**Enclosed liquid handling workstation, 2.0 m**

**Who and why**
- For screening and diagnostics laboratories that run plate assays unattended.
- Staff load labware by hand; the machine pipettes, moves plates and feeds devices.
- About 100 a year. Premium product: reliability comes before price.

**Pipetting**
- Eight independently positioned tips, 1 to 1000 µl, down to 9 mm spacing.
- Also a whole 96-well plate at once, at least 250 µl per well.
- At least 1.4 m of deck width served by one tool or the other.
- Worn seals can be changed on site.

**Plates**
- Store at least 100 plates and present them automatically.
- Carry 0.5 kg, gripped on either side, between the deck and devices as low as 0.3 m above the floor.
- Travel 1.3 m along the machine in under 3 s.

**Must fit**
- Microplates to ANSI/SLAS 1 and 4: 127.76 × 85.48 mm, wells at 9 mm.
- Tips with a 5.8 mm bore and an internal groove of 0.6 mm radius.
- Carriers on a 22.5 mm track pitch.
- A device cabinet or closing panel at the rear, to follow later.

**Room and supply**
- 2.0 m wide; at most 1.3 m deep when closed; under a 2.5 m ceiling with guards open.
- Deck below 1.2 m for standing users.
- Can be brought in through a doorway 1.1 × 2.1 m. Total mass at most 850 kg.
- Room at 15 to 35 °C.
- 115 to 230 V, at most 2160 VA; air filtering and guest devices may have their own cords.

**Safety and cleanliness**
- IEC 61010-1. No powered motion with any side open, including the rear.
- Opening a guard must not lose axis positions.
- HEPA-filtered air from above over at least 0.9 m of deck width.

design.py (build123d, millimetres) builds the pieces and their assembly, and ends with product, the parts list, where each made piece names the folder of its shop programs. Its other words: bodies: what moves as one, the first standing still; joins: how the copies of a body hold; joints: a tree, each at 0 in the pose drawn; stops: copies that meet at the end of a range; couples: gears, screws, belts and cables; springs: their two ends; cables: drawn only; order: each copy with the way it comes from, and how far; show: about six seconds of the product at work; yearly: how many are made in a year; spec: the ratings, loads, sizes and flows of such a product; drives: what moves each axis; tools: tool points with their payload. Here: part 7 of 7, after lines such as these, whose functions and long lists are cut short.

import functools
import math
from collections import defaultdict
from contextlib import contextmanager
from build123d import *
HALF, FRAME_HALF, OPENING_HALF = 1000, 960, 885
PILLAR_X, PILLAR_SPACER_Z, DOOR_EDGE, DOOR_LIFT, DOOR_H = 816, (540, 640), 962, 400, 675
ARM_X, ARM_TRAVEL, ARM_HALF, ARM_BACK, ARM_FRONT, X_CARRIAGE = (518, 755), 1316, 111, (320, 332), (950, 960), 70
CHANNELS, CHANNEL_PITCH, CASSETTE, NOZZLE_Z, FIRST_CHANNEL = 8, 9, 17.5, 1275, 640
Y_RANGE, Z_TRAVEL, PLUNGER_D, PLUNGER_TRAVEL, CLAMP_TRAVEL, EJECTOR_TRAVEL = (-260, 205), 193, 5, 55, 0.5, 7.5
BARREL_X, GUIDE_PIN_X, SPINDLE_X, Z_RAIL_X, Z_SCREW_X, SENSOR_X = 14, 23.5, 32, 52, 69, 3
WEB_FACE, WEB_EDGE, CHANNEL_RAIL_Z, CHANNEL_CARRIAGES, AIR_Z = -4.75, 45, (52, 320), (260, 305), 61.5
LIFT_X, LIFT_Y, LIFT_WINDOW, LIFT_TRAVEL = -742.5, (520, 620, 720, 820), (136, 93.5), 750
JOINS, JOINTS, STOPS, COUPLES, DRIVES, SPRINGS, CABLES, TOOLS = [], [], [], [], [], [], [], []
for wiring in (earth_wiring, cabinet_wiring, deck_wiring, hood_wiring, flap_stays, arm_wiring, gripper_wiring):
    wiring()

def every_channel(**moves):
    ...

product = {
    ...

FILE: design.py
    # Mains, 115 to 230 V: cord 3 x 2.5 mm2 -> mains box (20 A breaker, filter, earth stud) -> three supplies of 750 + 1000 + 150 W,
    #   which take 2110 VA at full load (18.4 A at 115 V). The outlet strip, with its 10 A breaker, has a cord of its own to the wall,
    #   and the hood its own fused inlet for its two 85 W wide-range fans.
    #   Cabinet, deck pan, rear frame, fan deck and hood shell each have an earth lead and a screw on masked metal.
    # 48 V, 15.7 A (drive supply; both X coils 4 A each, track 4.5 A, column 2.5 A) and 24 V, 42 A (motor supply; channels 15 A, head 5 A, gripper 5 A,
    #   lifts 8 A, heater shaker 5 A): the safety relay's contactors -> fuse block -> trunks, which also carry the CAN bus:
    #   channel arm 48 V 10 A (1.5 mm2) and 24 V 20 A (2.5 mm2); head arm 48 V 10 A (1.5 mm2) and 24 V 6 A (1 mm2); column 48 V 8 A (1 mm2) and 24 V 5 A (0.75 mm2);
    #   lift board 24 V 8 A (1 mm2), on the white lead.
    # 24 V, 2 A, never switched (motor supply, ahead of the contactors -> a 2 A fuse): 1 A (0.25 mm2) each in the lift board's and the column's trunk,
    #   for the encoders and boards of lifts and jaws, which so keep their positions while a guard is open. Their motor stages hang on the switched 24 V alone.
    # The brake chopper lies across the 48 V behind the contactors (2 x 1.5 mm2, 14 A in pulses), and holds it at 54 V while the drives feed back.
    # The round trunks lie still, and end at the fixed anchors. Inside the energy chains they go on as two stacked flat high-flex cables with cores
    #   in parallel: 3 thick at R 48 on the arms, 2 thick at R 28 on the track.
    # 24 V, 6.3 A, never switched (logic supply, which feeds no motor): fuse block -> controller with status light 2 A, safety relay with seven locks 2 A,
    #   and 1 A in each arm's trunk for its boards, encoders and servo drive, which so keep their positions while a guard is open.
    # On each arm the 48 V goes straight to the servo drive. The arm board takes both 24 V rails and the bus, and gives them to the drive's logic plug
    #   and to each ribbon, behind a fuse of its own: 3 A for a channel, 6.3 A for the head. The two arm boards end the bus (250 kbit/s) with 120 ohms each.
    # Stop circuit, two channels in series: stop button, the locks of door, flap (two) and both cabinet doors (two each), and two switches in the rear uprights.
    # X coils and read heads: the servo drive on each arm's back plate, 10 A; without power it shorts its coil.
    # A channel's Y, Z and pump motor (three phases and encoder in one cable each), Z brake, tip clamp stepper (four cores), pressure sensor and
    #   capacitive probe for level and tip presence: its channel board, 24 V 3 A, on a flat cable 1 x 12 from the arm board. What rides the pump
    #   hangs on three ribbons 0.5 thick, in a loop of R 12 that rolls through the Z stroke. Home sensors find Y, Z and the plunger's zero after power-up.
    # Head's Y motor, Z stepper (1.7 A, with encoder and brake), plunger stepper (1.7 A, with encoder) and two clamp steppers: the head board, 24 V 5 A, on its bridge,
    #   which also reads the home sensors of Y, Z and plungers, and the tip plate's. The four leads that go down hang in a loop of R 32.
    # Track and column motor, with the column's brake: their own 48 V drives, fed and linked by the terminal board on the column's head.
    # Shoulder and elbow stators and encoders: the axis board in the upper arm, on a cable through the shoulder's cable tube.
    # Wrist and jaw motors and encoders: the axis board in the forearm, on a cable through the elbow's tube; the jaw's lead runs in the wrist shaft.
    #   Track, column, shoulder, elbow and wrist count their turns without power, so they need no homing run.
    # Four lift motors, 1.7 A each, with their encoders, and two sensor strips: the lift board. Code reader: green Ethernet cable with its supply.
    "cables": CABLES,
    "show": [
        {"move": {"door": -DOOR_LIFT, "channel arm": -833, "track x": -600, "track z": -60}, "seconds": 1.4},
        {"move": {**every_channel(y=-140, z=-140), "shoulder": -70, "head arm": -120, "head y": 120, "head z": -150}, "seconds": 1},
        {"move": {**every_channel(y=-140, z=-140, plunger=50), "elbow": 115, "wrist": -45, "jaw": 15, "head plungers": 20}, "seconds": 0.9},
        {"move": {**every_channel(y=-140, z=0), "head z": 0, "head tip clamp": -CLAMP_TRAVEL}, "seconds": 0.6},
        {"move": {**every_channel(y=60), "channel arm": -1260, "track x": -893, "track z": -135, "lift 1": LIFT_TRAVEL}, "seconds": 1.2},
        {"move": {**every_channel(y=60, z=-140, plunger=0), "jaw": -7}, "seconds": 0.7},
        {"move": {"track z": -60, "wrist": 45}, "seconds": 0.6},
    ],
    "spec": {
        "size": [2 * HALF, 1170, 2229],
        "grams": 642000,
        "volts": 230, "watts": 2160, "hot": {"Heater shaker-1": 105},
        "flows": [{"of": "air", "bar": 0.2, "bore": 1.2, "in": [ARM_X[0], FIRST_CHANNEL, NOZZLE_Z + 1], "out": [ARM_X[0] - BARREL_X, FIRST_CHANNEL, NOZZLE_Z + AIR_Z + 1]}],
    },
}
